Subject: Twin-arm wafer robot for our sorting and inspection tools

Hello,

We build wafer sorters and inspection tools and need a twin-arm transfer robot for them, about 300 a year. One hand takes the finished wafer out and the other puts the next one in. Most loads are 300 mm wafers of 0.13 kg, from cassettes with 10 mm pitch. Now and then a carrier of up to 2 kg goes to an open stage. The robot must find out for itself which slots are full.

We need 500 mm of lift at 250 mm/s, 340 degrees of turn at 270 degrees/s, and a peak hand speed of 1,000 mm/s. The wafer's centre must reach 600 mm from the turning axis. With a wafer on each hand, everything must turn inside a radius of 350 mm. Repeatability is to be 0.1 mm.

The robot drops from above into an opening in our deck, 230 mm across flats with its corners cut by 32 mm, and hangs from four M8 screws on a 214 mm square. On the deck it may cover 300 by 300 mm. Below the deck surface there are 720 mm, without plugs. Two people fit it, so 40 kg is the limit.

The air above the deck is ISO 14644-1 class 3 and must stay so. The tool supplies 230 V single phase and vacuum at -70 kPa. Rated motor power may total 600 W. A wafer must stay held if power or vacuum fails. Our technicians must be able to change an arm's drive from above, with the column left bolted to the deck.

We aim at 11,000 euros each, without the controller, which stands in our cabinet. We expect a maker with machining, sheet metal, welding, finishing and clean assembly in house, and the usual suppliers of castings, mouldings, profiles, technical ceramics, electronics and motion parts.

Regards,
Purchasing, wafer tools

# The design

**What each axis has to carry**

Each hand may hold 2 kg. I estimate 18.7 kg for everything that rises, so the lift carries 22.7 kg, or 223 N. The worst tilt comes with both arms out. The loads give 4 × 9.81 × 0.681 = 27 N m and the arms about 14 N m more, 41 N m in all. The brief's 600 W allows two 200 W motors and two of 100 W.

**A straight stroke from one motor**

| Choice | Option | Result |
|---|---|---|
| Arm | Two links coupled by belts, one motor | Chosen |
| Arm | Separate elbow motor | Two more 100 W motors make 800 W |
| Arm | Linear slide | To turn within 350 mm, the wafer's centre must come back to 200 mm. That leaves a 400 mm open slot under the wafer |
| Lift | Ball screw, 10 mm lead | Chosen |
| Lift | Toothed belt on a 38 mm pulley | 223 N × 19.1 mm = 4.3 N m, so a 0.64 N m motor needs a 7:1 reducer |

Both links are 160 mm long. A fixed 52-tooth pulley drives 26 teeth at the elbow, and 18 teeth drive 36 at the wrist. The hand therefore runs straight without turning. The wafer's centre lies 361 mm in front of the wrist and reaches 320 + 361 = 681 mm. Links of 120 mm would only just reach 601 mm.

With the arms 50 degrees back, the wafer's far rim is 266 mm from the axis and the right wrist block's rear corner 316 mm. The shoulders stand 132 mm apart, which leaves 8 mm between the links' round ends of 62 mm radius.

**One hand over the other**

The forks lie 20 mm apart in height. The left one sits on a bracket that reaches round the right hand's wafer, whose rim passes the post by 6 mm.

The forks are bought in alumina. At the 40 by 4 mm shank, 2 kg gives 19.6 N × 215 mm / 107 mm³ = 39 MPa. Even doubled for corners and suction channel, that is about a quarter of alumina's bending strength of some 300 MPa. The blade sags about 1 mm at the wafer's centre, and links and bearings add an estimated 0.8 mm. A wafer causes only about a fifteenth of that. Push and pull screws level each fork.

**500 mm of lift under the deck**

The turn axis rides on the lift, so the frame stands still in the deck opening. The height adds up as 16 mm base, 5 mm buffer, 98 mm carriage, 510 mm travel and 9 mm buffer: 638 mm below the flange.

Two extruded uprights carry size 15 rails with two blocks each. The right rail is the datum, and the carriage plate has free play at the left cheek.

A 120 mm mast rises through the flange. Both shoulder drives hang in its top, because motor and gearhead are 117 mm long and the turret is only 33 mm high. They reach 51 mm from the axis, just inside the mast head's 104 mm bore. The 2 mm wall tilts by only 0.00008 rad under 41 N m, or 0.05 mm at the wafer.

**Drives against loads**

- Lift: 0.64 N m × 2π / 0.01 m × 0.9 = 360 N, rated at 350 N against 223 N. Full speed is 1,500 rpm. The 1.3 N m brake holds about 800 N at the nut.
- Turn: 0.64 N m × 50 × 0.7 = 22 N m through a hollow strain wave reducer, at 2,250 rpm. Folded and loaded, the inertia is an estimated 0.7 kg m², so full speed takes 0.15 s. The reducer's crossed roller bearing carries the mast.
- Shoulders: rated at 8 N m, at 2,575 rpm. Load and hand give 3 kg × 0.32² = 0.31 kg m², and links and rotor about 0.11 more. Full speed takes 0.19 s. A crossed roller bearing carries each arm.
- Belts: the 14 N m peak pulls 14 / 0.0287 = 490 N in the shoulder belt, which bears 530 N. In the upper arm it pulls 340 N of 400 N.

**Clean air and a safe grip**

A fan blows down through the base, so air leaks inward at the mast and the arm joints. The ring round the mast floats and leaves a 0.3 mm gap. Coming down at full speed, the mast displaces 2.8 l/s, and the fan's curve has to be checked against that. Labyrinths close the arm joints without rubbing seals.

Each valve's spring joins its fork to the vacuum, and its coil is fed only to let go. A check valve shuts the fork's vacuum in if the supply fails. The suction areas total about 426 mm², which gives 30 N at 70 kPa. A reflective sensor in the right wrist block reads the cassette slots.

**Pieces at 300 a year**

The price aim rules out a second motor per arm. At this volume I also avoid casting and moulding tools and machine from stock. The uprights are the exception: one extrusion die serves both, since the profile turned end for end is its own mirror image.

| Pieces | Material | Process and what it asks |
|---|---|---|
| Base, flange, carriage, turret, links, wrist blocks | Aluminium 6061-T6 | Milled, anodised; pockets open to one face, with cutter radii |
| Uprights | Aluminium 6063-T6 | Extruded; rail seats milled |
| Arm pulleys and hubs | Aluminium 7075-T6 | Turned, teeth milled, hard anodised; bores masked |
| Bracket, fork holders and clamps | Aluminium 7075-T6 | Milled, anodised |
| Covers, lids, service panel | Aluminium 5052-H32 | Laser cut, some bent; lids 2 mm for flush M2.5 screws |
| Mast tube, foot, head | Stainless 304 | Turned, welded, then finished; stock left on foot and head |
| Posts, rotor shaft, eccentrics, spacers | Stainless 303 | Turned |
| Turn dog and stop | 42CrMo4 | Milled from hardened and tempered bar |
| Bearing nuts | Brass C360 | Turned, nickel plated |
| Seal ring, guard bush | Acetal | Turned |
| Interface board | FR4 | Bought to drawing |

Motors, reducers, screw, rails, bearings, belts, sensors and valves are also bought.

**Lines through every joint**

Thirteen lines reach the carriage in an energy chain of 38 mm radius. Nine of them and an earth wire from the carriage go on through a standing guard tube in the turn axis and twist inside the mast. Tubes and the mapping lead pass up the hollow arm posts. A slack loop on a tray takes the elbow's 280 degrees.

**Building it and opening it**

The lift drive, service panel and uprights go on the base first. The finished carriage and mast slide onto the rails from above, and the flange follows. The turret is built on the bench, so that its belts are meshed in the open. Arms, hands and covers come last.

To change an arm drive, the technician takes off the upper arms' long lids and loosens four M5 screws through their key holes. The turret lifts with both arms on it, on two turns of slack cable, until its plugs are in the open. Its floor then unscrews from below with the drives.

**Check against the brief**

- Lift 500 mm at 250 mm/s: met, 510 mm between the buffers and 1,500 of the motor's 3,000 rpm.
- Turn 340 degrees at 270 degrees/s: met, 170 degrees each way and 2,250 of about 3,000 rpm.
- Hand speed: met, 1,150 mm/s at its peak against 1,000.
- Reach: met, 681 mm against 600.
- Turning radius: met, 316 mm against 350 with the arms fully back.
- Payload 2 kg: met for the forks' strength and the drives' torque. With an assumed friction of 0.2, the grip allows only about 5 m/s², so carriers need slower ramps, to be set once friction is measured.
- 10 mm cassette pitch: met for wafers; fork and wafer take 5.1 mm. Carriers sag too far, and the brief sends them to open stages.
- Slot reading, repeatability, air class, and grip after a failure: to be tested.
- Deck: met. The column is 225 mm across its cover screws, the flange 264 mm square, and the depth 638 mm. The cut corners clear the opening's by 2.8 mm, and the M8 holes lie on the 214 mm square.
- Mass: met by estimate, 33 of 40 kg; to be weighed.
- Supply and motor power: met, 230 V and 600 W.
- Drive change from above: met.
- Price: not costed. One motor per arm and the lack of casting tools serve it, but bought units and shop hours must be added up before release.

Some weak spots stay open. The shoulder belt has only 8 percent in hand, and the drive's current limit guards it; unless the belt's maker confirms the 530 N, that limit must come down. Turn and arms have no brakes and may coast to their stops in a power cut. The buyer must say whether the controller's drives brake them then; if not, brakes must be added. New elbow or wrist bearings need a newly ground spacer, so they must be supplied as a set with the hub.

design.py (build123d, millimetres) builds the pieces and their assembly, and ends with product, the parts list, where each made piece names the folder of its shop programs. Its other words: bodies: what moves as one, the first standing still; joins: how the copies of a body hold; joints: a tree, each at 0 in the pose drawn; stops: copies that meet at the end of a range; couples: gears, screws, belts and cables; cables: drawn only; order: each copy with the way it comes from, and how far; show: about six seconds of the product at work; stands: false if it is held, hung or bolted down; mounted: what a wall, door or bench holds; yearly: how many are made in a year; spec: the ratings, loads, sizes and flows of such a product; turn: leaves its place by turning; drives: what moves each axis; tools: tool points with their payload; unit: two parts of one bought reducer or screw. Part 1 of 5:

FILE: design.py
"""Twin-arm wafer transfer robot: lift and turn in a flange-mounted column, two belt-coupled arms with vacuum forks."""
import math
from collections import defaultdict

from build123d import *


# ---------------------------------------------------------------- axes
LINK = 160                  # shoulder to elbow, and elbow to wrist
SHOULDER_X = 66
POSE = 45
ARM_BACK, ARM_FORWARD = 50, 90
STROKE, OVERTRAVEL = 500, 5     # the stroke ends this far short of each buffer
TRAVEL = STROKE + 2 * OVERTRAVEL
TURN = 170                  # to each side
LEAD, REDUCTION = 10, 50    # ball screw and strain wave gears
WRIST_Y = 2 * LINK * math.sin(math.radians(POSE))

# ---------------------------------------------------------------- column
COLUMN, COLUMN_CUT, SKIN = 111, 28, 1.5     # half width, corner cut, cover sheet
INSIDE = COLUMN - SKIN
BASE_T, BASE_CUT, BASE_FLOOR = 16, 30.5, 4
FLANGE, FLANGE_CUT, FLANGE_T, FLANGE_EDGE = 132, 25, 12, 1.5
DECK_Z = 650
FLANGE_Z = DECK_Z - FLANGE_T
UPRIGHT_L = FLANGE_Z - BASE_T
COVER_GAP, SIDE_LIP, END_HALF, END_LIP = 0.5, 37.5, 80.4, 14
FOOT_SCREW_Z, ANCHOR_SCREW_Z, HEAD_SCREW_Z = 11, 318, 615
SIDE_SCREWS = [(y, z) for y in (-76, 76) for z in (28, 320, HEAD_SCREW_Z)]
FRONT_SCREW_X = (-5, 5)
FRONT_SCREWS = [(x, z) for x in FRONT_SCREW_X for z in (FOOT_SCREW_Z, ANCHOR_SCREW_Z)]
OVERRIDE_HOLE = (-13, 121)
REAR_FOOT_X, REAR_HEAD_X = (-62, 62), (-30, 0)
REAR_SCREWS = [(x, FOOT_SCREW_Z) for x in REAR_FOOT_X] + [(x, HEAD_SCREW_Z) for x in REAR_HEAD_X]
CORNER_HOLE, LEVELLING, EDGE_HOLE = 107, (95, 118), (44, 124)
WEB_X, RAIL_X, RAIL_Y, RAIL_W = 104.5, 98, -20, 15
RAIL_L, RAIL_PITCH, RAIL_Z = 620, 60, BASE_T + 1
RAIL_HOLES = [40 + RAIL_PITCH * k for k in range(10)]
UPRIGHT_FEET = [(100, -60), (103, RAIL_Y), (103, 25)]
UPRIGHT_DOWELS, DOWEL_DEEP = [(97, -82), (103, 16)], 5      # at both ends
UPRIGHT_HEADS = {1: UPRIGHT_FEET, -1: [(104, -71), (93, -88), *UPRIGHT_FEET[1:]]}
GAUGE_X, GAUGE_Y, GAUGE_W, GAUGE_H, GAUGE_Z = 36, -85, 27, 19, 631
GAUGE_SCREWS = [(-9, -9), (9, 9)]
CLIP_D, CLIP_OUT, CLIP_Y = 6, 1, (-9, 9)
GAUGE_BAR_SCREWS = [(-66.5, -82.5), (66.5, -82.5)]
HANGER_T = 10               # gauge bar and top bearing block
SEAL_D, SEAL_DEEP, RETAINER_T, RETAINER_CIRCLE = 132, 6, 2, 144
FAN_AT, FAN_W, FAN_H, FAN_PITCH = (-78, 60), 50, 15, 40
POWER_AT, SIGNAL_AT, INLET_AT, SOCKET_SEAT = (-58, -88), (-24, -88), (4, -88), 4
BASE_EARTHS, LUG_T, LOCK_T = [(-41, -103), (-41, -73)], 0.8, 0.5
SPOT_D, SPOT_DEEP = 10, 0.3     # a bare face under each earth lug, masked for anodising
BUFFER_AT, BUFFER_D, BUFFER_H = (68, -31), 12, 10

# ---------------------------------------------------------------- lift
SCREW_AT, LIFT_MOTOR_AT = (-15, 83), (63.5, 67.5)
LIFT_PULLEY_Z, MOTOR_SEAT_Z, BRIDGE_Z, BRIDGE_TOP = 7, 37, 25, 45
MOTOR_TRAVEL, NUT_GROOVE = 1, 4     # the motor slides this far each way to tension its belt; its nuts lie in grooves
PULLEY_FLANGE_D, PULLEY_FLANGE_T, PULLEY_FLANGE_CIRCLE = 42, 1.5, 24
BELT_WINDOW, BELT_COVER_SCREWS = 46, [(91, 62), (55, 97), (-29, 59), (15, 48)]
THRUST_Z, THRUST_W, TOP_BEARING_Z = 28, 8, 631
BRIDGE_LEGS, BRIDGE_DOWELS = [(-46, 83), (92, 44), (27, 41), (36, 102)], [(-46, 93), (83, 38)]
CAP_CIRCLE, CAP_T, MOTOR_60_CIRCLE, NUT_CIRCLE, NUT_FLANGE = 36, 4, 70, 38, 10
TOP_BLOCK_SCREWS = [(SCREW_AT[0] + dx, SCREW_AT[1]) for dx in (-19, 19)]
CARRIAGE_Z, CHEEK_H, CHEEK_T, CHEEK_X = 21, 98, 12, 62
PLATE_Z, PLATE_T = 52, 18
PLATE_TOP = PLATE_Z + PLATE_T
BLOCK_L, BLOCK_PITCH, BLOCK_MIDS = 40, 26, (20, 82)
CHEEK_W, CHEEK_RIB, BLOCK_ROOM = 60, 16, 36     # each cheek is a channel whose ribs pass the guide blocks
SHELF_X, SHELF_T, SHELF_ROWS, SHELF_PITCH = 40, 20, (45, 56), 48    # the carriage plate is screwed to a shelf on each cheek, in two rows
FLAG_FOOT, FLAG_TIP, FLAG_GAP, FLAG_H = (-72, 36, -52), -98, 5, 17
FLAG_SCREWS = [(-67, 41), (-57, 41)]
SWITCH_Y, SWITCH_PITCH = 52, 19
LIMIT_BEYOND = 0.5          # the limits trip this far past the ends of the stroke; home is its lower end
SWITCH_Z = (PLATE_TOP + FLAG_GAP + OVERTRAVEL - LIMIT_BEYOND, PLATE_TOP + FLAG_H + OVERTRAVEL, PLATE_TOP + FLAG_H + OVERTRAVEL + STROKE + LIMIT_BEYOND)
CARRIAGE_EARTHS = {(33, -40): -90, (31, 31): -45}       # place, and the way its wire leaves

# ---------------------------------------------------------------- turn axis
HOUSING_D, HOUSING_Z, HOUSING_H, STATOR_D, STATOR_H = 88, PLATE_TOP - 2, 44, 68, 26
REDUCER_Z = HOUSING_Z + HOUSING_H
OUTPUT_D, OUTPUT_Z, FOOT_Z, SKIRT_H = 110, REDUCER_Z + 12, REDUCER_Z + 34, 20
SPLINE_CIRCLE, OUTPUT_CIRCLE, ENCODER_CIRCLE = 77, 102, 56
ENCODER_H, ROTOR_BEARING_Z, ROTOR_BORE, ROTOR_FLAT, WAVE_WASHER_H = 8, (61, 100), 23.5, 13.6, 1.5
ENCODER_Z = PLATE_Z - ENCODER_H
ENCODER_RING_D, RING_GAP = 44, 1
WAVE_Z, WAVE_H = REDUCER_Z + 3, 12
LOWER_SEAL, UPPER_SEAL, LIP_SEAL_W = (30, 37), (26, 34), 4      # shaft and seat of the lip seals that keep the reducer's grease in
TURN_SENSOR_AT, STATOR_LEAD_AT = (0, -54), (0, -30)
STATOR_SOCKET_D, STATOR_SOCKET_FLATS, STATOR_SOCKET_SEAT, SOCKET_NUT_H = 9, 12, 4, 2.5
STOP_FLAT, STOP_H, SADDLE_W, SADDLE_T, STOP_SCREW_X, FIN_T, FIN_ROOT, PAD_T = 41, 14, 31, 5.5, 8.7, 5, 1.5, 2.5
DOG_T, DOG_H, DOG_W, DOG_REACH, DOG_TAPER, DOG_ROOT = 5, 25, 6, (50.5, 59.5), 9, (16, 11)
TARGET_Z, SENSING_GAP = 75, 0.7
TURN_SENSOR_Z = TARGET_Z - SENSING_GAP
MAST_D, MAST_WALL, FOOT_T, HEAD_T, HEAD_CIRCLE = 120, 2, 10, 12, 112
MAST_SOCKET, SPIGOT_H, GRIND_STOCK, FACE_STOCK = 116.6, 4, 0.2, 0.5     # the stock comes off after welding
GUARD_D, GUARD_SEAT, GUARD_BUSH_D, GUARD_BUSH_H = 22, 11, 30, 4     # the guard tube stands in a flange on the carriage, and the mast turns round its top on a bush
GUARD_Z, GUARD_TOP = ENCODER_Z - RING_GAP - GUARD_SEAT, FOOT_Z + FOOT_T + 2
GUARD_FLANGE_T, GUARD_LIP, BUNDLE_D = 4, 2, 17.5
HEAD_ANGLE, HEAD_SCREW_SEAT = 51, 6     # the four screws that hold the turret lie under the paths of the upper arms' key holes

# ---------------------------------------------------------------- turret
TURRET_Z, TURRET_H, TURRET_R, TURRET_FLAT = 653, 33, 59, (28, 67)
TURRET_TOP = TURRET_Z + TURRET_H
FLOOR_T, TURRET_WALL, TURRET_ROOM = 8, 3, 23
ACCESS_Z = 671
DRIVE_AT, GEARHEAD_CIRCLE, GEARHEAD_L, MOTOR_40_CIRCLE = (-1, 26), 42, 45, 46
DRIVE_PLATE_D, DRIVE_PLATE_W, DRIVE_PLATE_T, DRIVE_TRAVEL = 99, 68, 8, 2.5      # each drive slides along x to tension its belt
DRIVE_Z = TURRET_Z - DRIVE_PLATE_T
DRIVE_CLAMPS, DRIVE_CLAMP_SEAT = [(26.5, 33.5), (-28.5, 33.5)], 4.5
ECCENTRIC_AT, ECCENTRIC_D, ECCENTRIC_PIN, COLLAR_T = (23, 22), 8, 5, 2
OUTPUT_FACE, OUTPUT_FLANGE_CIRCLE, PULLEY_WEB = 3.5, 17, 14.5
TURRET_SCREW_R, TURRET_SCREW_ANGLES = 51, (30, 112, 248, 330)
PIN_R, STOP_ANGLES, RING_CIRCLE, RING_T = 47, (56, -96), 75, 4
POST_Z, POST_TOP, SHAFT_Z, ROLLER_RING_W = 657, 702, 662.5, 8
BOSS_H, BOSS_SEAT, SHAFT_SCREW_SEAT = 5, 2, 4.5
POST_FOOT_D, POST_FOOT_T, POST_CIRCLE, SHAFT_CIRCLE, FIXED_CIRCLE = 44, 5, 34, 38, 18.5
COUPLINGS = {"tube": (43, -6), "mapper": (43, 6), "home": (38, -22)}            # on a plate under each end of the floor
PILLAR_AT, PILLAR_L, PILLAR_THREAD, PLUG_D = (44, -15), 70, 6, 9
SENSOR_WAY, TURRET_EARTH = ((41, -24), (46, -27)), (78, -46)
SENSOR_TIE, SENSOR_TIE_Z = (43, -40.5), 669                                     # where a home sensor's lead is tied to the housing
RELIEF_AT, RELIEF_L, EARTH_D = (31, -32), 10, 2.4                               # the earth wire is gripped in the coupling plate

# ---------------------------------------------------------------- arms
UPPER_Z, UPPER_H, UPPER_R, UPPER_PARALLEL, ELBOW_R = TURRET_TOP + BOSS_H, 40, 62, 68, 42
FORE_Z, FORE_H, FORE_R = 734, 33, 41
LID_T, ARM_WALL, ARM_FLOOR, SEAT = 2, 3.5, 7, 6
UPPER_LID_SCREWS = [(-57.5, 0), (27, -57.5), (144, -42), (144, 42), (27, 57.5)]
ELBOW_LID_R, ELBOW_LID_ANGLE, LID_SEAM = 37.5, 50, 0.2
FORE_LID_SCREWS = [(-36.5, 0), (23, -36.5), (137, -36.5), (196.5, 0), (137, 36.5), (23, 36.5)]
JACK_U, JIG_ANGLE, JIG_Z = 70, -69, 33
WINDOW_U, WINDOW_Z, WINDOW_L, WINDOW_H, WINDOW_PITCH = 13, 9, 15, 7, 20
RECESS_L, RECESS_H, RECESS_DEEP = 29, 15, 1
HUB_Z, BELT_Z, BELT_W, TEETH_H = 12, 12.5, 9, 10    # above a link's underside
# Idlers: place across the link, diameter, the slider's reach behind it, and size and height of its jack screw
UPPER_IDLER, FORE_IDLER, IDLER_TRAVEL = (-26.5, 32, 21, 5, 15), (-19, 28, 9, 4, 8.5), 2
SLIDER_W, SLIDER_T = 14, 6
JACK_BOSS_R, POST_COLLAR_D, POST_COLLAR_Z = 10, 48, 10
LANE_V, LANE_W, LANE_U, RIB_T = 8.5, 11.5, (86, 116), 2.5   # the lines go down through the belt's loop between two ribs
TRAY_Z, TRAY_END, TRAY_SCREWS, TIE_U = 23.5, 60, [(45, -33), (45, 33)], 54
LAP_H, ELBOW_LAP_D, WRIST_LAP_D = 2.3, 64, 54       # a boss laps over each lid round its hub, as a labyrinth
KEY_HOLE_D, KEY_HOLE_AT = 13, (51.5, 200)       # radius and angle; turning the arm brings it over the drives' clamps and eccentric
ELBOW_CIRCLE, WRIST_CIRCLE, BEARING_W, NUT_H = 44, 37, 5, 4
SPACER_STOCK = 0.15         # on each end of a bearing spacer, ground off to set the preload
ELBOW_HUB_D, ELBOW_HUB_H, WRIST_HUB_H, ELBOW_PILOT, WRIST_PILOT = 53, 32.5, 25, 33, 46
# Pulleys as (teeth, pitch), HTD 5M
FIXED, ELBOW, STILL, WRIST, DRIVE, SHOULDER = (52, 5), (26, 5), (18, 5), (36, 5), (24, 5), (36, 5)
SHOULDER_BELT_W = 12
PITCH_LINE, BELT_BACK = 0.57, 1.7       # the belt's cords and its back, above the tips of the teeth
GROOVE_DEEP, GROOVE_R, GROOVE_FLANK, TIP_R = 2.16, 1.56, 7, 0.5     # the standard groove for HTD 5M belts, JB/T 7512.2

# ---------------------------------------------------------------- hands
HAND_Z, BLOCK_H, BAR_H = 770, 24, 13
FORK_Z, SEAT_Y = (786, 806), 140        # forks' undersides; front face of the holders' seats
FORK_T, PRONG_T, FORK_RAMP = 4, 2.5, (-190, -215)       # the shank is thicker than the prongs
BAR_Z = 801
HOLDER_W, NOSE_L, NOSE_T, RISER, TONGUE_L, TONGUE_T = 56, 51, 5, 6, 34, 5.2     # the tongue has 0.8 under its lid, to be levelled in
FORK_SCREWS = [(x, y) for x in (-21, 21) for y in (-42, -12)]
PULL_SCREWS = [(-19.5, 16), (19.5, 16)]
PUSH_SCREWS = [(x, y) for x in (-19.5, 19.5) for y in (5, 27)]
PORT_Y, FORK_TIP, WAFER_Y = -18, -313, -275
MAPPER_U, MAPPER_N, MAPPER_Z, MAPPER_L, MAPPER_H, MAPPER_DEEP = -33, 39, 11, 74, 14, 13
MAPPER_SOCKET_U, MAPPER_SOCKET_L, SENSOR_PLUG = -10, 4, (5.5, 3.2, 5)       # the plug is small enough to pass under the posts, beside the tube
RIGHT_LID_SCREWS = [(-72, 22), (-72, 42), (-72, 62), (29, 14.5), (-54, -42)]
LEFT_LID_SCREWS = [(-76, -55), (-76, -12), (-42, -52), (-36, 6)]
BAR_LID_SCREWS = [(-143, 28), (-143, 73), (-70, 13), (-64, 58), (-34, 32), (13, 41), (24, 38.5)]      # the last stands clear of the holder's seat
BRACKET_X, BRACKET_W, WAY_D = -170, 14, 11      # a 300 mm wafer clears the post by 6
BRACKET_MID = BRACKET_X + BRACKET_W / 2
BRACKET_SCREWS, BRACKET_DOWELS, BRACKET_WAY = [(BRACKET_MID, y) for y in (31, 75)], [(BRACKET_MID, y) for y in (40, 66)], (BRACKET_MID, 53)

# ---------------------------------------------------------------- services
PANEL_X, PANEL_Y, PANEL_T, PANEL_TOP, PANEL_FOOT = (-82, 11.5), -66, 2, 322, -46
PANEL_FEET, CLINCH_D = [(-50, -53), (-20, -53)], 4.2
PANEL_CUT = 12              # off the foot's corner, where the turn motor's cable rises out of the base plate's well
ANCHOR_Z, ANCHOR_SCREWS = 288, [(0, 296), (0, 314)]
# Energy chain, standing: outside sizes, wall, bend radius; its plane, the axis of its arch, and the pivots of its two end links
CHAIN_W, CHAIN_T, CHAIN_WALL, CHAIN_FLOOR, CHAIN_R = 38, 19, 4, 2, 38
CHAIN_Y, CHAIN_X, CHAIN_FIXED_Z, CHAIN_MOVING_Z = -86, 14, 306, 48
CHAIN_INSIDE = CHAIN_R - CHAIN_T / 2
END_LINK_L, COMB_L, END_LINK_SCREWS = 16, 6, [(-8.5, -10), (8.5, -10)]
HANGER_SCREWS = [(CHAIN_X + 7, CHAIN_Y + dy) for dy in (-10, 10)]
BOARD_AT, BOARD_W, BOARD_H, BOARD_T, STANDOFF_L = (-42, 110), 76, 100, 1.6, 8
BOARD_HOLES = [(x, y) for x in (-33, 33) for y in (-45, 45)]
MANIFOLD_AT, MANIFOLD_L, MANIFOLD_H, MANIFOLD_T, VALVE_PITCH, VALVE_SCREW = (-36, 204), 60, 24, 16, 22, 8
MANIFOLD_SCREW, FILTER_Z, GALLERY_Z, CHECK_D, CHECK_L = 25, 252, 5.5, 4, 6
# Keyed sockets on the interface board
SOCKETS = {"supply": (-20, -43), "controller": (6, -43), "brake": (-31, -22), "brake feed": (-31, -10), "lift bottom": (-31, 4), "lift home": (-31, 17), "lift top": (-31, 30),
           "turn home": (31, -22), "right home": (31, -9), "left home": (31, 4), "fan": (31, 19), "mapper": (31, 30), "left gauge": (-19, 43), "right gauge": (-6, 43),
           "left valve": (7, 43), "right valve": (19, 43)}

UP, DOWN, RIGHT, LEFT, FRONT, BACK = (0, 0, 1), (0, 0, -1), (1, 0, 0), (-1, 0, 0), (0, -1, 0), (0, 1, 0)
CUT = Mode.SUBTRACT
LOW = (Align.CENTER, Align.CENTER, Align.MIN)
PITCH = {2.5: 0.45, 3: 0.5, 4: 0.7, 5: 0.8, 6: 1.0}
CLEARANCE = {2.5: 2.9, 3: 3.4, 4: 4.5, 5: 5.5, 6: 6.6}
COUNTERBORE = {3: 6.5, 4: 8, 5: 10}
SUNK_HEAD = 2.24            # ISO 10642 head, in diameters
DOWEL_TIGHT, DOWEL_FREE = 3.98, 4.03    # reamed for 4 mm dowels
PIN_TIGHT, PIN_FREE, PIN_DEEP = 2.98, 3.02, 6       # and for 3 mm dowels
EDGE_BREAK = 0.3            # on cut edges that a hand meets
CLAMP_GAP = 0.3             # caps and shafts stop this far short, so that their screws bear on the bearing's ring


# ================================================================ sketches
def polar(r, angle, about=(0, 0)):
    return about[0] + r * math.cos(math.radians(angle)), about[1] + r * math.sin(math.radians(angle))


def circle_of(d, count, start=0, about=(0, 0)):
    return [polar(d / 2, start + 360 * k / count, about) for k in range(count)]


def at(points, z):
    return [(x, y, z) for x, y in points]


def shifted(points, by):
    return [(x + by[0], y + by[1], *rest) for x, y, *rest in points]


def rounded(*corners):
    """A polygon of corners (x, y) or (x, y, radius)."""
    with BuildSketch() as shape:
        Polygon(*[c[:2] for c in corners], align=None)
        for x, y, r in (c for c in corners if len(c) == 3):
            fillet(shape.vertices().sort_by_distance((x, y, 0))[0], r)
    return shape.sketch


def both_sides(*half):
    """A polygon that is symmetric about y, from its right half."""
    return rounded(*half, *[(-x, *rest) for x, *rest in reversed(half)])


def oblong(x0, y0, x1, y1, r=0):
    return rounded(*[(x, y, r) if r else (x, y) for x, y in ((x0, y0), (x1, y0), (x1, y1), (x0, y1))])


def square(w, r=0, about=(0, 0)):
    return oblong(about[0] - w / 2, about[1] - w / 2, about[0] + w / 2, about[1] + w / 2, r)


def discs(d, *places):
    with BuildSketch() as shape:
        with Locations(*(places or [(0, 0)])):
            Circle(d / 2)
    return shape.sketch


def hexagon(across):
    return rounded(*circle_of(across / math.cos(math.radians(30)), 6))


def octagon(half, cut):
    return both_sides((half - cut, -half), (half, cut - half), (half, half - cut), (half - cut, half))


def wrap(*wheels):
    """The outline drawn anticlockwise round circles (x, y, radius); a negative radius presses in from outside."""
    pairs = list(zip(wheels, wheels[1:] + wheels[:1]))
    ways = [math.degrees(math.atan2(b[1] - a[1], b[0] - a[0]) + math.asin((a[2] - b[2]) / math.dist(a[:2], b[:2]))) - 90 for a, b in pairs]
    with BuildSketch() as shape:
        with BuildLine():
            for (a, b), before, way in zip(pairs, ways[-1:] + ways, ways):
                swept = (way - before) % 360 if a[2] > 0 else -((before - way) % 360)
                ThreePointArc(*[polar(a[2], before + swept * part, a) for part in (0, 0.5, 1)])
                Line(polar(a[2], way, a), polar(b[2], way, b))
        make_face()
    return shape.sketch


def slot(a, b, w):
    return wrap((*a, w / 2), (*b, w / 2))


def adjusting_slot(middle, angle, travel, w):
    return slot(polar(-travel, angle, middle), polar(travel, angle, middle), w)


def heading(a, b):
    return math.degrees(math.atan2(b[1] - a[1], b[0] - a[0]))


def half_section(corners):
    """The half section of a round piece in the XZ plane, from corners (diameter, z) or (diameter, z, chamfer)."""
    with BuildSketch(Plane.XZ) as shape:
        Polygon(*turned_points(corners), align=None)
    return shape.sketch


def turned_points(corners):
    spots, points = [Vector(c[0] / 2, c[1]) for c in corners], []
    for k, (corner, here) in enumerate(zip(corners, spots)):
        if len(corner) == 2:
            points.append(here)
        else:
            points += [here + (spots[n % len(spots)] - here).normalized() * corner[2] for n in (k - 1, k + 1)]
    return [(p.X, p.Y) for p in points]


def ring_section(bore, outside, z0, z1):
    return half_section([(bore, z0), (outside, z0), (outside, z1), (bore, z1)])


def tip_d(pulley):
    teeth, pitch = pulley
    return round(teeth * pitch / math.pi - 2 * PITCH_LINE, 2)


def groove_side(pulley, off=0):
    """One side of the groove on the x axis, moved into the gap by off: its bottom, both ends of its flank, and the end of the tip radius on the rim."""
    rim, lean, across = tip_d(pulley) / 2, math.radians(GROOVE_FLANK), GROOVE_R + TIP_R
    middle = rim - GROOVE_DEEP + GROOVE_R
    flank = math.sqrt((rim - TIP_R) ** 2 - (across - middle * math.sin(lean)) ** 2) - middle * math.cos(lean)
    foot = polar(GROOVE_R - off, 90 + GROOVE_FLANK, (middle, 0))
    tip_centre = polar(flank, GROOVE_FLANK, polar(across, 90 + GROOVE_FLANK, (middle, 0)))
    return (rim - GROOVE_DEEP + off, 0), foot, polar(flank, GROOVE_FLANK, foot), polar(rim + off, heading((0, 0), tip_centre))


def tooth_gaps(pulley):
    bottom, foot, shoulder, mouth = groove_side(pulley)
    outside = tip_d(pulley) / 2 + 1
    with BuildSketch() as gap:
        with BuildLine():
            ThreePointArc(foot, bottom, (foot[0], -foot[1]))
            for s in (1, -1):
                low, high, end = [(x, s * y) for x, y in (foot, shoulder, mouth)]
                TangentArc(high, end, tangent=Line(low, high) % 1)
            Polyline(mouth, (outside, mouth[1]), (outside, -mouth[1]), (mouth[0], -mouth[1]))
        make_face()
    with BuildSketch() as shape:
        with PolarLocations(0, pulley[0]):
            add(gap.sketch)
    return shape.sketch


def with_lobes(room, screws, r=4.5):
    """A pocket that leaves a blended boss round each screw."""
    with BuildSketch() as shape:
        add(room)
        with Locations(*screws):
            Circle(r, mode=CUT)
        fillet([v for v in shape.vertices() if any(abs(math.dist((v.X, v.Y), s) - r) < 0.01 for s in screws)
                and min(e.distance_to(v) for e in room.edges()) < 0.01], 5.5)
    return shape.sketch


# ================================================================ hole features
HOLE_TABLE = []     # each hole feature is listed here as it is cut, for the drilling programs


def hole_places(kind, points, out, **sizes):
    HOLE_TABLE.append(dict(kind=kind, points=points, out=out, **sizes))
    return Locations(*[Plane(origin=p, z_dir=out).location for p in points])


def drilled(points, out, d, depth, blind=False):
    with hole_places("drill", points, out, d=d, depth=depth, blind=blind):
        Hole(d / 2, depth)


def reamed(points, out, d, depth, blind=False, step=0.1):
    with hole_places("ream", points, out, d=d, depth=depth, blind=blind):
        CounterSinkHole(d / 2, d / 2 + 0.3, depth, 90)
        if blind:
            Hole(d / 2 - step, depth + 1)


def tapped(points, out, m, depth, blind=False, pitch=None):
    pitch = pitch or PITCH[m]
    with hole_places("tap", points, out, d=m, depth=depth, blind=blind, pitch=pitch):
        Hole(m / 2, depth)
        if blind:
            Hole((m - pitch) / 2, depth + 3 * pitch)


def counterbored(points, out, m, depth, seat):
    with hole_places("counterbore", points, out, d=CLEARANCE[m], depth=depth, blind=False, head=COUNTERBORE[m], seat=seat):
        CounterBoreHole(CLEARANCE[m] / 2, COUNTERBORE[m] / 2, seat, depth)


def countersunk(points, out, m, depth):
    with hole_places("countersink", points, out, d=CLEARANCE[m], depth=depth, blind=False, head=m * SUNK_HEAD):
        CounterSinkHole(CLEARANCE[m] / 2, m * SUNK_HEAD / 2, depth, 90)


def seat_cutter(d, mouth, floor, about=(0, 0)):
    """Cuts a round seat from its mouth to its floor, with a lead-in of 0.5."""
    lead = math.copysign(0.5, floor - mouth)
    HOLE_TABLE.append(dict(kind="seat", points=[(*about, mouth)], out=UP if mouth > floor else DOWN, d=d, depth=abs(mouth - floor)))
    revolve(Pos(*about) * half_section([(0, mouth), (d + 1, mouth), (d, mouth + lead), (d, floor), (0, floor)]), Axis((*about, 0), UP), mode=CUT)


# ================================================================ column
FAN_SCREWS = [(FAN_AT[0] + i * FAN_PITCH / 2, FAN_AT[1] + k * FAN_PITCH / 2) for i in (-1, 1) for k in (-1, 1)]
FRAME_FEET = [(s * x, y) for s in (1, -1) for x, y in UPRIGHT_FEET]
FRAME_HEADS = [(s * x, y) for s in (1, -1) for x, y in UPRIGHT_HEADS[s]]
BUFFERS = [(s * BUFFER_AT[0], BUFFER_AT[1]) for s in (1, -1)]
FRAME_DOWELS = [(s * x, y) for s in (1, -1) for x, y in UPRIGHT_DOWELS]
BUFFER_Z = (CARRIAGE_Z - BUFFER_H, CARRIAGE_Z + CHEEK_H + TRAVEL)
GAUGES = [(s * GAUGE_X, GAUGE_Y) for s in (1, -1)]
GAUGE_CLIPS = [(s * (GAUGE_X + GAUGE_W / 2 + CLIP_OUT), GAUGE_Y + y) for s in (1, -1) for y in CLIP_Y]
RETAINER_SCREWS = circle_of(RETAINER_CIRCLE, 4, 45)


def belt_cover_outline(play=0):
    return slot(SCREW_AT, LIFT_MOTOR_AT, BELT_WINDOW + 4 - play) + discs(10 - play, *BELT_COVER_SCREWS)


def make_belt_cover():
    with BuildPart() as part:
        extrude(belt_cover_outline(0.6), LID_T)
        countersunk(at(BELT_COVER_SCREWS, 0), DOWN, 2.5, LID_T)
    return part.part


def make_base_plate():
    with BuildPart() as part:
        extrude(octagon(INSIDE, BASE_CUT), BASE_T)
        extrude(slot(SCREW_AT, LIFT_MOTOR_AT, BELT_WINDOW), BASE_T, mode=CUT)       # the lift belt and its pulleys come out through here
        extrude(belt_cover_outline(), LID_T, mode=CUT)
        tapped(at(BELT_COVER_SCREWS, LID_T), DOWN, 2.5, 7, blind=True)
        extrude(Pos(Z=BASE_FLOOR) * wrap((0, 0, 32), (48, CHAIN_Y, 20)), BASE_T, mode=CUT)
        for s in (1, -1):       # cable troughs under the guide blocks
            extrude(Pos(Z=BASE_FLOOR) * rounded(*[(s * x, y, 6) for x, y in ((77, -77), (93, -77), (93, 30), (42, 30), (42, -18), (77, -18))]), BASE_T, mode=CUT)
        extrude(Pos(Z=BUFFER_Z[0]) * discs(BUFFER_D + 0.1, *BUFFERS), BUFFER_H, mode=CUT)
        extrude(Pos(Z=BUFFER_Z[0] + 1) * discs(BUFFER_D + 3, *BUFFERS), BUFFER_H, mode=CUT)     # room to bulge
        extrude(Pos(Z=BASE_T) * discs(SPOT_D, *BASE_EARTHS), -SPOT_DEEP, mode=CUT)
        extrude(discs(31, POWER_AT, SIGNAL_AT), SOCKET_SEAT, mode=CUT)
        extrude(discs(17, INLET_AT), SOCKET_SEAT, mode=CUT)
        tapped(at([POWER_AT, SIGNAL_AT], SOCKET_SEAT), DOWN, 24, BASE_T - SOCKET_SEAT, pitch=1)
        tapped(at([INLET_AT], SOCKET_SEAT), DOWN, 10, BASE_T - SOCKET_SEAT, pitch=1)
        drilled(at([FAN_AT, *circle_of(19, 6, 0, FAN_AT), *circle_of(38, 12, 0, FAN_AT)], BASE_T), UP, 8, BASE_T)
        tapped(at([*FAN_SCREWS, *PANEL_FEET], BASE_T), UP, 4, 8, blind=True)
        tapped(at(BASE_EARTHS, BASE_T - SPOT_DEEP), UP, 4, 8, blind=True)
        reamed(at(FRAME_DOWELS + BRIDGE_DOWELS, BASE_T), UP, DOWEL_TIGHT, DOWEL_DEEP, blind=True)
        tapped(at(BRIDGE_LEGS, BASE_T), UP, 5, BASE_T)
        counterbored(at(FRAME_FEET, 0), DOWN, 5, BASE_T, 5.5)
        tapped([(x, -INSIDE, FOOT_SCREW_Z) for x in FRONT_SCREW_X], FRONT, 3, 6, blind=True)
        tapped([(x, INSIDE, FOOT_SCREW_Z) for x in REAR_FOOT_X], BACK, 3, 6, blind=True)
    return part.part


def make_top_flange():
    corners, window, column = [(i, k) for i in (-1, 1) for k in (-1, 1)], GAUGE_W / 2 + 0.2, octagon(COLUMN, COLUMN_CUT).face()
    with BuildPart() as part:
        extrude(octagon(FLANGE, FLANGE_CUT), FLANGE_T)
        chamfer(part.edges().group_by(Axis.Z)[-1], FLANGE_EDGE)
        chamfer(part.edges().group_by(Axis.Z)[0], EDGE_BREAK)
        extrude(discs(MAST_D + 3), FLANGE_T, mode=CUT)
        extrude(discs(SEAL_D), SEAL_DEEP, mode=CUT)
        extrude(oblong(-GAUGE_X - window, GAUGE_Y - window, GAUGE_X + window, GAUGE_Y + window, 3.2), FLANGE_T, mode=CUT)
        extrude(discs(CLIP_D + 0.6, *GAUGE_CLIPS), FLANGE_T, mode=CUT)
        extrude(discs(BUFFER_D + 0.1, *BUFFERS), BUFFER_Z[1] + BUFFER_H - FLANGE_Z, mode=CUT)
        drilled([(i * CORNER_HOLE, k * CORNER_HOLE, FLANGE_T) for i, k in corners], UP, 9, FLANGE_T)
        tapped([(i * x, k * y, FLANGE_T) for i, k in corners for x, y in (LEVELLING, LEVELLING[::-1])], UP, 10, FLANGE_T, pitch=1)
        counterbored([(i * x, k * y, FLANGE_T) for i, k in corners for x, y in (EDGE_HOLE, EDGE_HOLE[::-1])], UP, 5, FLANGE_T, 5.5)
        counterbored(at(FRAME_HEADS, FLANGE_T), UP, 5, FLANGE_T, 5.5)
        counterbored(at(GAUGE_BAR_SCREWS, FLANGE_T), UP, 3, FLANGE_T, 3.5)
        reamed(at(FRAME_DOWELS, 0), DOWN, DOWEL_TIGHT, DOWEL_DEEP - 0.5, blind=True)
        tapped(at(RETAINER_SCREWS, 0), DOWN, 3, 7, blind=True)
        tapped(at(TOP_BLOCK_SCREWS, 0), DOWN, 4, 7.5, blind=True)
        under, *_, top = part.faces().sort_by(Axis.Z)
        mounting_holes = [e for e in under.inner_wires().edges() if not column.is_inside(e.center())]
        chamfer([*top.inner_wires().edges(), *mounting_holes], EDGE_BREAK)
    return part.part


# The uprights' extruded section: web, rail pad, rear rib and corner post
UPRIGHT_SECTION = [(INSIDE, 80), (WEB_X, 80), (WEB_X, 34), (97, 30), (97, 11), (WEB_X, 7), (WEB_X, -6), (97, -10), (97, -32), (WEB_X, -36),
                   (WEB_X, -50), (94, -55), (94, -66), (97, -72), (87, -84), (87, -95), (96, -95), (INSIDE, -81.5)]


def upright(side):
    out, inward = (side, 0, 0), (-side, 0, 0)
    with BuildPart() as part:
        extrude(rounded(*[(side * x, y) for x, y in UPRIGHT_SECTION]), UPRIGHT_L)
        extrude(oblong(side * 90, RAIL_Y - RAIL_W / 2, side * RAIL_X, 0), UPRIGHT_L, mode=CUT)      # rail seat and datum edge
        tapped([(side * RAIL_X, RAIL_Y, RAIL_Z + z - BASE_T) for z in RAIL_HOLES], inward, 4, INSIDE - RAIL_X)
        tapped([(side * INSIDE, y, z - BASE_T) for y, z in SIDE_SCREWS if y > 0], out, 3, INSIDE - WEB_X)
        tapped([(side * INSIDE, y, z - BASE_T) for y, z in SIDE_SCREWS if y < 0], out, 3, 6, blind=True)
        tapped([(side * x, y, 0) for x, y in UPRIGHT_FEET], DOWN, 5, 11, blind=True)
        tapped([(side * x, y, UPRIGHT_L) for x, y in UPRIGHT_HEADS[side]], UP, 5, 11, blind=True)
        for z, end in ((0, DOWN), (UPRIGHT_L, UP)):     # placed from the rail seat and its datum edge
            reamed([(side * x, y, z) for x, y in UPRIGHT_DOWELS], end, DOWEL_FREE, DOWEL_DEEP + 1, blind=True, step=0)
        if side < 0:
            tapped([(-WEB_X, SWITCH_Y + k * SWITCH_PITCH / 2, z - BASE_T) for z in SWITCH_Z for k in (-1, 1)], inward, 3, INSIDE - WEB_X)
    return part.part


def make_right_upright():
    return upright(1)


def make_left_upright():
    return upright(-1)


def cover(half, lip, holes):
    """A cover on the +x side of the column, its two lips bent in by 45 degrees; holes are (y, z, diameter)."""
    lean, back = lip * math.sqrt(0.5), SKIN * math.sqrt(0.5)
    edge = [(COLUMN, half, 2 * SKIN), (COLUMN - lean, half + lean), (COLUMN - lean - back, half + lean - back), (INSIDE, half - SKIN * math.tan(math.pi / 8), SKIN)]
    with BuildPart() as part:
        extrude(Pos(Z=COVER_GAP) * rounded(*edge, *[(x, -y, *r) for x, y, *r in reversed(edge)]), FLANGE_Z - 2 * COVER_GAP)
        for y, z, d in holes:
            drilled([(COLUMN, y, z)], RIGHT, d, SKIN)
    return part.part


def make_side_cover():      # its lips lie over those of the other covers, so their edges are broken
    bent = cover(COLUMN - COLUMN_CUT, SIDE_LIP, [(y, z, 3.6) for y, z in SIDE_SCREWS])
    with BuildPart() as part:
        add(bent)
        long_edges = part.edges().filter_by(Axis.Z).sort_by(Axis.Y)
        chamfer([long_edges[0], long_edges[-1]], EDGE_BREAK)
    return part.part


def make_front_cover():
    return cover(END_HALF, END_LIP, [(x, z, 3.6) for x, z in FRONT_SCREWS] + [(*OVERRIDE_HOLE, 3.6)])


def make_rear_cover():
    return cover(END_HALF, END_LIP, [(-x, z, 3.6) for x, z in REAR_SCREWS])


SEAL_SECTION = [(MAST_D + 0.6, 0, 0.8), (SEAL_D - 1, 0, 0.3), (SEAL_D - 1, SEAL_DEEP - 0.2, 0.3), (MAST_D + 0.6, SEAL_DEEP - 0.2, 0.8)]


def make_mast_seal_ring():      # a floating gap seal that doesn't rub; the fan draws air in through it
    with BuildPart() as part:
        revolve(half_section(SEAL_SECTION), Axis.Z)
    return part.part


def make_seal_retainer():
    with BuildPart() as part:
        extrude(discs(SEAL_D + 4) + discs(11, *RETAINER_SCREWS) - discs(MAST_D + 3), RETAINER_T)
        drilled(at(RETAINER_SCREWS, RETAINER_T), UP, 3.4, RETAINER_T)
    return part.part


def make_gauge_bar():       # its pad stands flush in the flange's window, between the two displays
    floor, pad_x, pad_y = GAUGE_Z - (FLANGE_Z - HANGER_T), GAUGE_X - GAUGE_W / 2 - 0.2, GAUGE_W / 2 - 0.2
    with BuildPart() as part:
        extrude(oblong(-73, -INSIDE, 73, -69, 3), HANGER_T)
        extrude(oblong(-pad_x, GAUGE_Y - pad_y, pad_x, GAUGE_Y + pad_y, 1), HANGER_T + FLANGE_T)
        for x, y in GAUGES:
            extrude(Pos(Z=floor) * square(GAUGE_W + 0.4, 3.2, (x, y)), HANGER_T, mode=CUT)
            extrude(oblong(x - 11, y - 5, x + 11, y + 5, 3.2), floor, mode=CUT)
            drilled(at(shifted(GAUGE_SCREWS, (x, y)), 0), DOWN, 3.4, floor)
        tapped(at(GAUGE_BAR_SCREWS, HANGER_T), UP, 3, HANGER_T)
    return part.part


# ================================================================ lift
CAP_SCREWS = circle_of(CAP_CIRCLE, 4, 45)
LIFT_MOTOR_SCREWS = circle_of(MOTOR_60_CIRCLE, 4, 0, LIFT_MOTOR_AT)
NUT_SCREWS = circle_of(NUT_CIRCLE, 4, 45)
PULLEY_FLANGE_SCREWS = circle_of(PULLEY_FLANGE_CIRCLE, 3, 90)


def make_lift_bridge():
    under, seat, top = BRIDGE_Z - BASE_T, MOTOR_SEAT_Z - BASE_T, BRIDGE_TOP - BASE_T
    way = heading(SCREW_AT, LIFT_MOTOR_AT)
    with BuildPart() as part:
        extrude(Pos(Z=under) * rounded((-52.5, 62, 6), (22, 34, 6), (63.5, 24, 10), (104, 37, 6), (104, 78, 6), (73, 109, 6), (-52.5, 109, 6)), top - under)
        extrude(discs(11, *BRIDGE_LEGS[2:]), under)
        for leg, dowel in zip(BRIDGE_LEGS, BRIDGE_DOWELS):
            extrude(slot(leg, dowel, 11), under)
        extrude(Pos(Z=seat) * oblong(20, 0, 120, 120), top, mode=CUT)
        extrude(adjusting_slot(LIFT_MOTOR_AT, way, MOTOR_TRAVEL, 50.2), seat, mode=CUT)
        for place in LIFT_MOTOR_SCREWS:
            extrude(adjusting_slot(place, way, MOTOR_TRAVEL, 5.5), seat, mode=CUT)
            extrude(Pos(Z=under) * adjusting_slot(place, way, MOTOR_TRAVEL + 2, 8.2), NUT_GROOVE, mode=CUT)
        seat_cutter(28, top, THRUST_Z - BASE_T, SCREW_AT)
        extrude(discs(24, SCREW_AT), top, mode=CUT)
        counterbored(at(BRIDGE_LEGS[:1], top), UP, 5, top, top - seat)
        drilled(at(BRIDGE_LEGS[1:], seat), UP, 5.5, seat)
        reamed(at(BRIDGE_DOWELS, 0), DOWN, DOWEL_FREE, DOWEL_DEEP + 1, blind=True)
        tapped(at(shifted(CAP_SCREWS, SCREW_AT), top), UP, 4, 9.5, blind=True)
    return part.part


CAP_SPIGOT = BRIDGE_TOP + CLAMP_GAP - THRUST_Z - 2 * THRUST_W
CAP_SECTION = [(24, -CAP_SPIGOT), (27.9, -CAP_SPIGOT, 0.3), (27.9, 0), (48, 0, 0.3), (48, CAP_T, 0.5), (24, CAP_T, 0.5)]


def make_thrust_cap():
    with BuildPart() as part:
        revolve(half_section(CAP_SECTION), Axis.Z)
        countersunk(at(CAP_SCREWS, CAP_T), UP, 4, CAP_T)
    return part.part


def make_pulley_flange():       # screwed under each lift pulley once the belt has been slid on
    with BuildPart() as part:
        extrude(discs(PULLEY_FLANGE_D) - discs(15), PULLEY_FLANGE_T)
        drilled(at(PULLEY_FLANGE_SCREWS, PULLEY_FLANGE_T), UP, 3.4, PULLEY_FLANGE_T)
    return part.part


def make_top_bearing_block():       # the bearing's outer ring slides in from below and floats; the skirt takes the rear cover's screws
    x, screw_z = SCREW_AT[0], HEAD_SCREW_Z - FLANGE_Z + HANGER_T
    with BuildPart() as part:
        extrude(oblong(x - 25, 69, x + 25, INSIDE, 4), HANGER_T)
        extrude(oblong(x - 21, INSIDE - 9, x + 21, INSIDE, 1), screw_z - 5)
        seat_cutter(22, 0, HANGER_T, SCREW_AT)
        drilled(at(TOP_BLOCK_SCREWS, 0), DOWN, 4.5, HANGER_T)
        tapped([(x, INSIDE, screw_z) for x in REAR_HEAD_X], BACK, 3, 9)
    return part.part


BLOCK_SCREWS = [(i * BLOCK_PITCH / 2, mid) for mid in BLOCK_MIDS for i in (-1, 1)]
SHELF_TOP = PLATE_Z - CARRIAGE_Z
SHELF_SCREWS = [(k * SHELF_PITCH / 2, SHELF_TOP - SHELF_T, x - CHEEK_X) for x in SHELF_ROWS for k in (-1, 0, 1)]


def make_carriage_cheek():
    half, shelf = CHEEK_W / 2, CHEEK_X - SHELF_X
    with BuildPart() as part:
        extrude(oblong(-half, 0, half, CHEEK_H, 3), CHEEK_T + CHEEK_RIB)
        extrude(Pos(Z=CHEEK_T) * oblong(-BLOCK_ROOM / 2, 0, BLOCK_ROOM / 2, CHEEK_H), CHEEK_RIB, mode=CUT)
        extrude(oblong(-half, SHELF_TOP - SHELF_T, half, SHELF_TOP), -shelf)
        counterbored(at(BLOCK_SCREWS[:2], -shelf), DOWN, 4, shelf + CHEEK_T, shelf + 5)
        counterbored(at(BLOCK_SCREWS[2:], 0), DOWN, 4, CHEEK_T, 5)
        drilled(SHELF_SCREWS, FRONT, 5.5, SHELF_T)
    return part.part


SPLINE_SCREWS = circle_of(SPLINE_CIRCLE, 8, 22.5)
ENCODER_SCREWS, ENCODER_PLUG = circle_of(ENCODER_CIRCLE, 3, 90), polar(27.3, 305)


def make_carriage_plate():
    """The right edge lies against its cheek, which makes that rail the datum; the left one is free."""
    ear, free, (x, y) = CHEEK_X + CHEEK_T, CHEEK_X - 0.5, SCREW_AT
    edge, rear, tongue = -59, RAIL_Y + CHEEK_W / 2 + 8, CHAIN_Y - CHAIN_W / 2
    outline = rounded((CHEEK_X, edge, 3), (CHEEK_X, 23, 3), (15, 69, 9), (15, 106, 6), (-45, 106, 6), (-45, 49, 6), (-ear, 49, 3), (-ear, rear, 3), (-free, rear, 6), (-free, edge, 3),
                      (CHAIN_X, edge, 6), (CHAIN_X, tongue, 2), (CHAIN_X + 14, tongue, 2), (CHAIN_X + 14, edge, 6))
    with BuildPart() as part:
        extrude(outline, PLATE_T)
        seat_cutter(HOUSING_D + 0.04, PLATE_T, HOUSING_Z - PLATE_Z)
        seat_cutter(42, HOUSING_Z - PLATE_Z, ROTOR_BEARING_Z[0] - PLATE_Z)
        extrude(discs(39), PLATE_T, mode=CUT)
        extrude(discs(ENCODER_RING_D + 2 * RING_GAP), RING_GAP, mode=CUT)       # the encoder's ring runs clear
        extrude(discs(28.6, SCREW_AT), PLATE_T, mode=CUT)
        extrude(oblong(x - 25, y - 22, x + 25, 120, 7), NUT_FLANGE, mode=CUT)
        tapped([(s * (CHEEK_X + z), RAIL_Y + u, 0) for s in (1, -1) for u, _, z in SHELF_SCREWS], DOWN, 5, 11.5, blind=True)
        drilled(at(shifted(NUT_SCREWS, SCREW_AT), PLATE_T), UP, 5.5, PLATE_T - NUT_FLANGE)
        extrude(discs(SPOT_D, *CARRIAGE_EARTHS), SPOT_DEEP, mode=CUT)
        tapped(at(CARRIAGE_EARTHS, SPOT_DEEP), DOWN, 4, 8, blind=True)
        extrude(Pos(*STATOR_LEAD_AT, STATOR_SOCKET_SEAT) * oblong(-9, -STATOR_SOCKET_FLATS / 2 - 0.1, 9, STATOR_SOCKET_FLATS / 2 + 0.1, 3.2), PLATE_T, mode=CUT)
        drilled(at([STATOR_LEAD_AT], 0), DOWN, STATOR_SOCKET_D + 0.3, STATOR_SOCKET_SEAT)
        counterbored(at(SPLINE_SCREWS, 0), DOWN, 4, HOUSING_Z - PLATE_Z, 4.5)
        tapped(at(ENCODER_SCREWS, 0), DOWN, 3, 9, blind=True)
        tapped(at(FLAG_SCREWS, PLATE_T), UP, 3, 7.5, blind=True)
        tapped(at([TURN_SENSOR_AT], PLATE_T), UP, 5, PLATE_T, pitch=0.5)
        counterbored(at(HANGER_SCREWS, PLATE_T), UP, 4, PLATE_T, 4.5)
    return part.part


def make_lift_flag():
    x0, y0, x1 = FLAG_FOOT
    near, far = SWITCH_Y - SKIN / 2, SWITCH_Y + SKIN / 2
    with BuildPart() as part:
        extrude(Plane.YZ.offset(x0) * rounded((y0, 0), (far, 0, 2 * SKIN), (far, FLAG_H), (near, FLAG_H), (near, SKIN, SKIN), (y0, SKIN)), x1 - x0)
        extrude(Plane.XZ.offset(-far) * oblong(FLAG_TIP, FLAG_GAP, x0, FLAG_H), SKIN)
        drilled(at(FLAG_SCREWS, SKIN), UP, 3.4, SKIN)
    return part.part


# ================================================================ turn axis
OUTPUT_SCREWS = circle_of(OUTPUT_CIRCLE, 12, 15)
DOG_SCREWS = OUTPUT_SCREWS[8:10]
HEAD_SCREWS = [polar(s * HEAD_CIRCLE / 2, k * HEAD_ANGLE) for s in (1, -1) for k in (1, -1)]
HEAD_DOWELS = circle_of(HEAD_CIRCLE, 2, 90)
STOP_Z = REDUCER_Z - STOP_H
STOP_MID = STOP_Z + STOP_H / 2
STOP_SCREWS = (-STOP_SCREW_X, STOP_SCREW_X)

PILOT_TOP = HOUSING_H + 2
HOUSING_SECTION = [(STATOR_D + 0.04, 0, 0.5), (HOUSING_D, 0, 0.5), (HOUSING_D, HOUSING_H, 0.5), (63.97, HOUSING_H), (63.97, PILOT_TOP, 0.5),
                   (LOWER_SEAL[1], PILOT_TOP, 0.5), (LOWER_SEAL[1], PILOT_TOP - LIP_SEAL_W), (35, PILOT_TOP - LIP_SEAL_W),
                   (35, 39 + WAVE_WASHER_H), (42, 39 + WAVE_WASHER_H), (42, 32, 0.5), (62, 32), (62, 30), (STATOR_D + 0.04, 30)]


def make_turn_motor_housing():
    with BuildPart() as part:
        revolve(half_section(HOUSING_SECTION), Axis.Z)
        drilled(at(SPLINE_SCREWS, 0), DOWN, 4.5, HOUSING_H)
        extrude(Pos(Z=STOP_Z - HOUSING_Z) * oblong(-20, STOP_FLAT, 20, HOUSING_D), STOP_H, mode=CUT)
        tapped([(x, STOP_FLAT, STOP_MID - HOUSING_Z) for x in STOP_SCREWS], BACK, 4, 7.5, blind=True)
        reamed([(0, STOP_FLAT, STOP_MID - HOUSING_Z)], BACK, DOWEL_TIGHT, DOWEL_DEEP, blind=True)
    return part.part


def make_turn_stop():       # the dog meets a pad on either side of its fin
    face = STOP_FLAT + SADDLE_T
    with BuildPart() as part:
        extrude(both_sides((SADDLE_W / 2, STOP_FLAT), (SADDLE_W / 2, face), (FIN_T / 2, face, FIN_ROOT), (FIN_T / 2, DOG_REACH[1])), STOP_H)
        countersunk([(x, face, STOP_H / 2) for x in STOP_SCREWS], BACK, 4, SADDLE_T)
        reamed([(0, STOP_FLAT, STOP_H / 2)], FRONT, DOWEL_FREE, DOWEL_DEEP + 0.5, blind=True, step=0)
    return part.part


# Above the wave generator the shaft goes on as a stand pipe, up into the seal of the mast's foot.
WAVE_SEAT, ROTOR_H = WAVE_Z - ENCODER_Z, FOOT_Z + LIP_SEAL_W - 0.5 - ENCODER_Z
ROTOR_SECTION = [(ROTOR_BORE, 0, 0.5), (28.97, 0, 0.5), (28.97, ENCODER_H), (30, ENCODER_H, 0.2), (30, 24), (32, 24, 0.3), (32, 49), (33.5, 49), (33.5, 56), (LOWER_SEAL[0], 56),
                 (LOWER_SEAL[0], WAVE_SEAT, 0.3), (28.97, WAVE_SEAT), (28.97, WAVE_SEAT + WAVE_H, 0.5), (UPPER_SEAL[0], WAVE_SEAT + WAVE_H), (UPPER_SEAL[0], ROTOR_H, 0.5), (ROTOR_BORE, ROTOR_H, 0.3)]


def make_turn_rotor_shaft():
    with BuildPart() as part:
        revolve(half_section(ROTOR_SECTION), Axis.Z)
        extrude(Pos(Z=WAVE_SEAT) * oblong(ROTOR_FLAT, -10, 16, 10), WAVE_H, mode=CUT)      # drives the wave generator
    return part.part


def make_turn_dog():        # its lug widens outward, so that it meets the stop's pads flat
    (near, far), (root_w, root_h) = DOG_REACH, DOG_ROOT
    with BuildPart() as part:
        extrude(Pos(Z=-DOG_T) * both_sides((root_w / 2, -far), (18, -54.5, 3), (18, -44.6, 1)), DOG_T)
        extrude(Pos(Z=-root_h) * oblong(-root_w / 2, -far, root_w / 2, -near), root_h)
        extrude(Pos(Z=-DOG_H) * both_sides((DOG_W / 2 + (far - near) * math.tan(math.radians(DOG_TAPER)), -far), (DOG_W / 2, -near)), DOG_H)
        drilled(at(DOG_SCREWS, -DOG_T), DOWN, 4.5, DOG_T)
        reamed(at([TURN_SENSOR_AT], -DOG_H), DOWN, DOWEL_TIGHT, 6, blind=True)
    return part.part


# The mast is trued as a weldment: held by its ground tube, it has reducer seat and top face cut, and foot and head ground flush over the seams.
MAST_BORE, SPIGOT_D = MAST_D - 2 * MAST_WALL, MAST_SOCKET - 0.1
MAST_L, SOCKET_H = TURRET_Z - HEAD_T - FOOT_Z - FOOT_T, SPIGOT_H + 1
TUBE_SECTION = [(MAST_SOCKET, 0), (MAST_D, 0), (MAST_D, MAST_L), (MAST_SOCKET, MAST_L), (MAST_SOCKET, MAST_L - SOCKET_H), (MAST_BORE, MAST_L - SOCKET_H), (MAST_BORE, SOCKET_H), (MAST_SOCKET, SOCKET_H)]


def foot_section(stock=0, face=0):
    outside, pilot, seal, bush = MAST_D + 2 * stock, OUTPUT_D + 0.04 - 2 * face, UPPER_SEAL[1] - 2 * face, GUARD_BUSH_D - face
    ledge = LIP_SEAL_W + GUARD_BUSH_H
    return [(seal, -face), (pilot, -face), (pilot, -SKIRT_H, 0.5 + face), (outside, -SKIRT_H, 1 + stock), (outside, FOOT_T), (SPIGOT_D, FOOT_T), (SPIGOT_D, FOOT_T + SPIGOT_H, 0.5),
            (110, FOOT_T + SPIGOT_H), (110, FOOT_T), (GUARD_D + 3, FOOT_T, 0.5), (GUARD_D + 3, ledge), (bush, ledge), (bush, LIP_SEAL_W), (seal, LIP_SEAL_W)]


def head_section(stock=0, face=0):
    outside = MAST_D + 2 * stock
    return [(104, -SPIGOT_H, 0.5), (SPIGOT_D, -SPIGOT_H, 0.5), (SPIGOT_D, 0), (outside, 0), (outside, HEAD_T + face, 0.5 + stock + face), (104, HEAD_T + face, 0.5 + face)]


def make_mast_foot():
    with BuildPart() as part:
        revolve(half_section(foot_section()), Axis.Z)
        seat_cutter(UPPER_SEAL[1], 0, LIP_SEAL_W)
        seat_cutter(GUARD_BUSH_D, LIP_SEAL_W, LIP_SEAL_W + GUARD_BUSH_H)
        tapped(at(OUTPUT_SCREWS, 0), DOWN, 4, FOOT_T)
    return part.part


def make_mast_tube():
    with BuildPart() as part:
        revolve(half_section(TUBE_SECTION), Axis.Z)
    return part.part


def make_mast_head():
    with BuildPart() as part:
        revolve(half_section(head_section()), Axis.Z)
        tapped(at(HEAD_SCREWS, HEAD_T), UP, 5, 9, blind=True)
        reamed(at(HEAD_DOWELS, HEAD_T), UP, DOWEL_TIGHT, 5, blind=True)
    return part.part


def make_cable_guard_tube():
    with BuildPart() as part:
        extrude(discs(GUARD_D) - discs(GUARD_D - 2), GUARD_TOP - GUARD_Z)
    return part.part


GUARD_FLANGE_H, GUARD_FLANGE_Z = GUARD_LIP + GUARD_SEAT + RING_GAP, GUARD_Z - GUARD_LIP
GUARD_FLANGE_SECTION = [(GUARD_D - 2, 0, 0.3), (28, 0, 0.5), (28, GUARD_FLANGE_H - GUARD_FLANGE_T), (64, GUARD_FLANGE_H - GUARD_FLANGE_T, 0.3), (64, GUARD_FLANGE_H, 0.3),
                        (ENCODER_RING_D + 2 * RING_GAP, GUARD_FLANGE_H), (ENCODER_RING_D + 2 * RING_GAP, GUARD_FLANGE_H - RING_GAP),
                        (GUARD_D + 0.05, GUARD_FLANGE_H - RING_GAP, 0.3), (GUARD_D + 0.05, GUARD_LIP), (GUARD_D - 2, GUARD_LIP)]


def plug_notch():
    return wrap((*STATOR_LEAD_AT, 7.5), (ENCODER_PLUG[0], -40, 6), (*ENCODER_PLUG, 6))


def make_guard_flange():        # carries the guard tube and covers the encoder's ring; the two plugs pass through its notch
    with BuildPart() as part:
        revolve(half_section(GUARD_FLANGE_SECTION), Axis.Z)
        extrude(plug_notch(), GUARD_FLANGE_H, mode=CUT)
        drilled(at(ENCODER_SCREWS, GUARD_FLANGE_H), UP, 3.4, GUARD_FLANGE_T)
    return part.part


GUARD_BUSH_SECTION = [(GUARD_D + 0.4, 0.2, 0.6), (GUARD_BUSH_D + 0.08, 0.2, 0.3), (GUARD_BUSH_D + 0.08, GUARD_BUSH_H, 0.5), (GUARD_D + 0.4, GUARD_BUSH_H, 0.3)]


def make_guard_bush():      # pressed into the mast's foot, and shut in by the lip seal
    with BuildPart() as part:
        revolve(half_section(GUARD_BUSH_SECTION), Axis.Z)
    return part.part


# ================================================================ turret
SHOULDERS = {1: (SHOULDER_X, 0), -1: (-SHOULDER_X, 0)}
DRIVES = {1: DRIVE_AT, -1: (-DRIVE_AT[0], -DRIVE_AT[1])}
POST_SCREWS = circle_of(POST_CIRCLE, 4, 45)
GEARHEAD_SCREWS, PULLEY_SCREWS = circle_of(GEARHEAD_CIRCLE, 4, 45), circle_of(OUTPUT_FLANGE_CIRCLE, 6)
RING_SCREWS = circle_of(RING_CIRCLE, 6, 30)
SHAFT_SCREWS, SHAFT_DOWEL = circle_of(SHAFT_CIRCLE, 6, 30), (SHAFT_CIRCLE / 2, 0)
FIXED_SCREWS, FIXED_DOWELS, POST_DOWEL = circle_of(FIXED_CIRCLE, 6), circle_of(FIXED_CIRCLE, 2, 90), (POST_CIRCLE / 2, 0)


def both_ways(*places):
    return [(s * x, s * y) for s in (1, -1) for x, y in places]


def at_shoulders(r, angles):
    return [(s * x, y) for s in (1, -1) for x, y in (polar(r, angle, SHOULDERS[1]) for angle in angles)]


def post_phase():
    """The turn of a shoulder post that puts whole teeth between the fixed pulley and the elbow of the folded arm, on the side without the idler."""
    (large, pitch), small = FIXED, ELBOW[0]
    step = (large - small) * pitch / (2 * math.pi)
    belt_side = math.sqrt(LINK ** 2 - step ** 2) + step * math.asin(step / LINK) + (large + small) * pitch / 4
    return round(-belt_side % pitch * 360 / (large * pitch), 1)


def post_frame(s):
    return Location((*SHOULDERS[s], 0), (0, 0, 90 - s * (90 - post_phase())))


def under_post(s, points, z):
    return [tuple((post_frame(s) * Pos(x, y, z)).position) for x, y in points]


TURRET_SCREWS = at_shoulders(TURRET_SCREW_R, TURRET_SCREW_ANGLES)


def turret_outline(inset):
    (x, y), crease = TURRET_FLAT, 14
    end, bend = TURRET_R - inset, crease - inset
    return wrap((SHOULDER_X, 0, end), (x, y - crease, bend), (-x, y - crease, bend), (-SHOULDER_X, 0, end), (-x, crease - y, bend), (x, crease - y, bend))
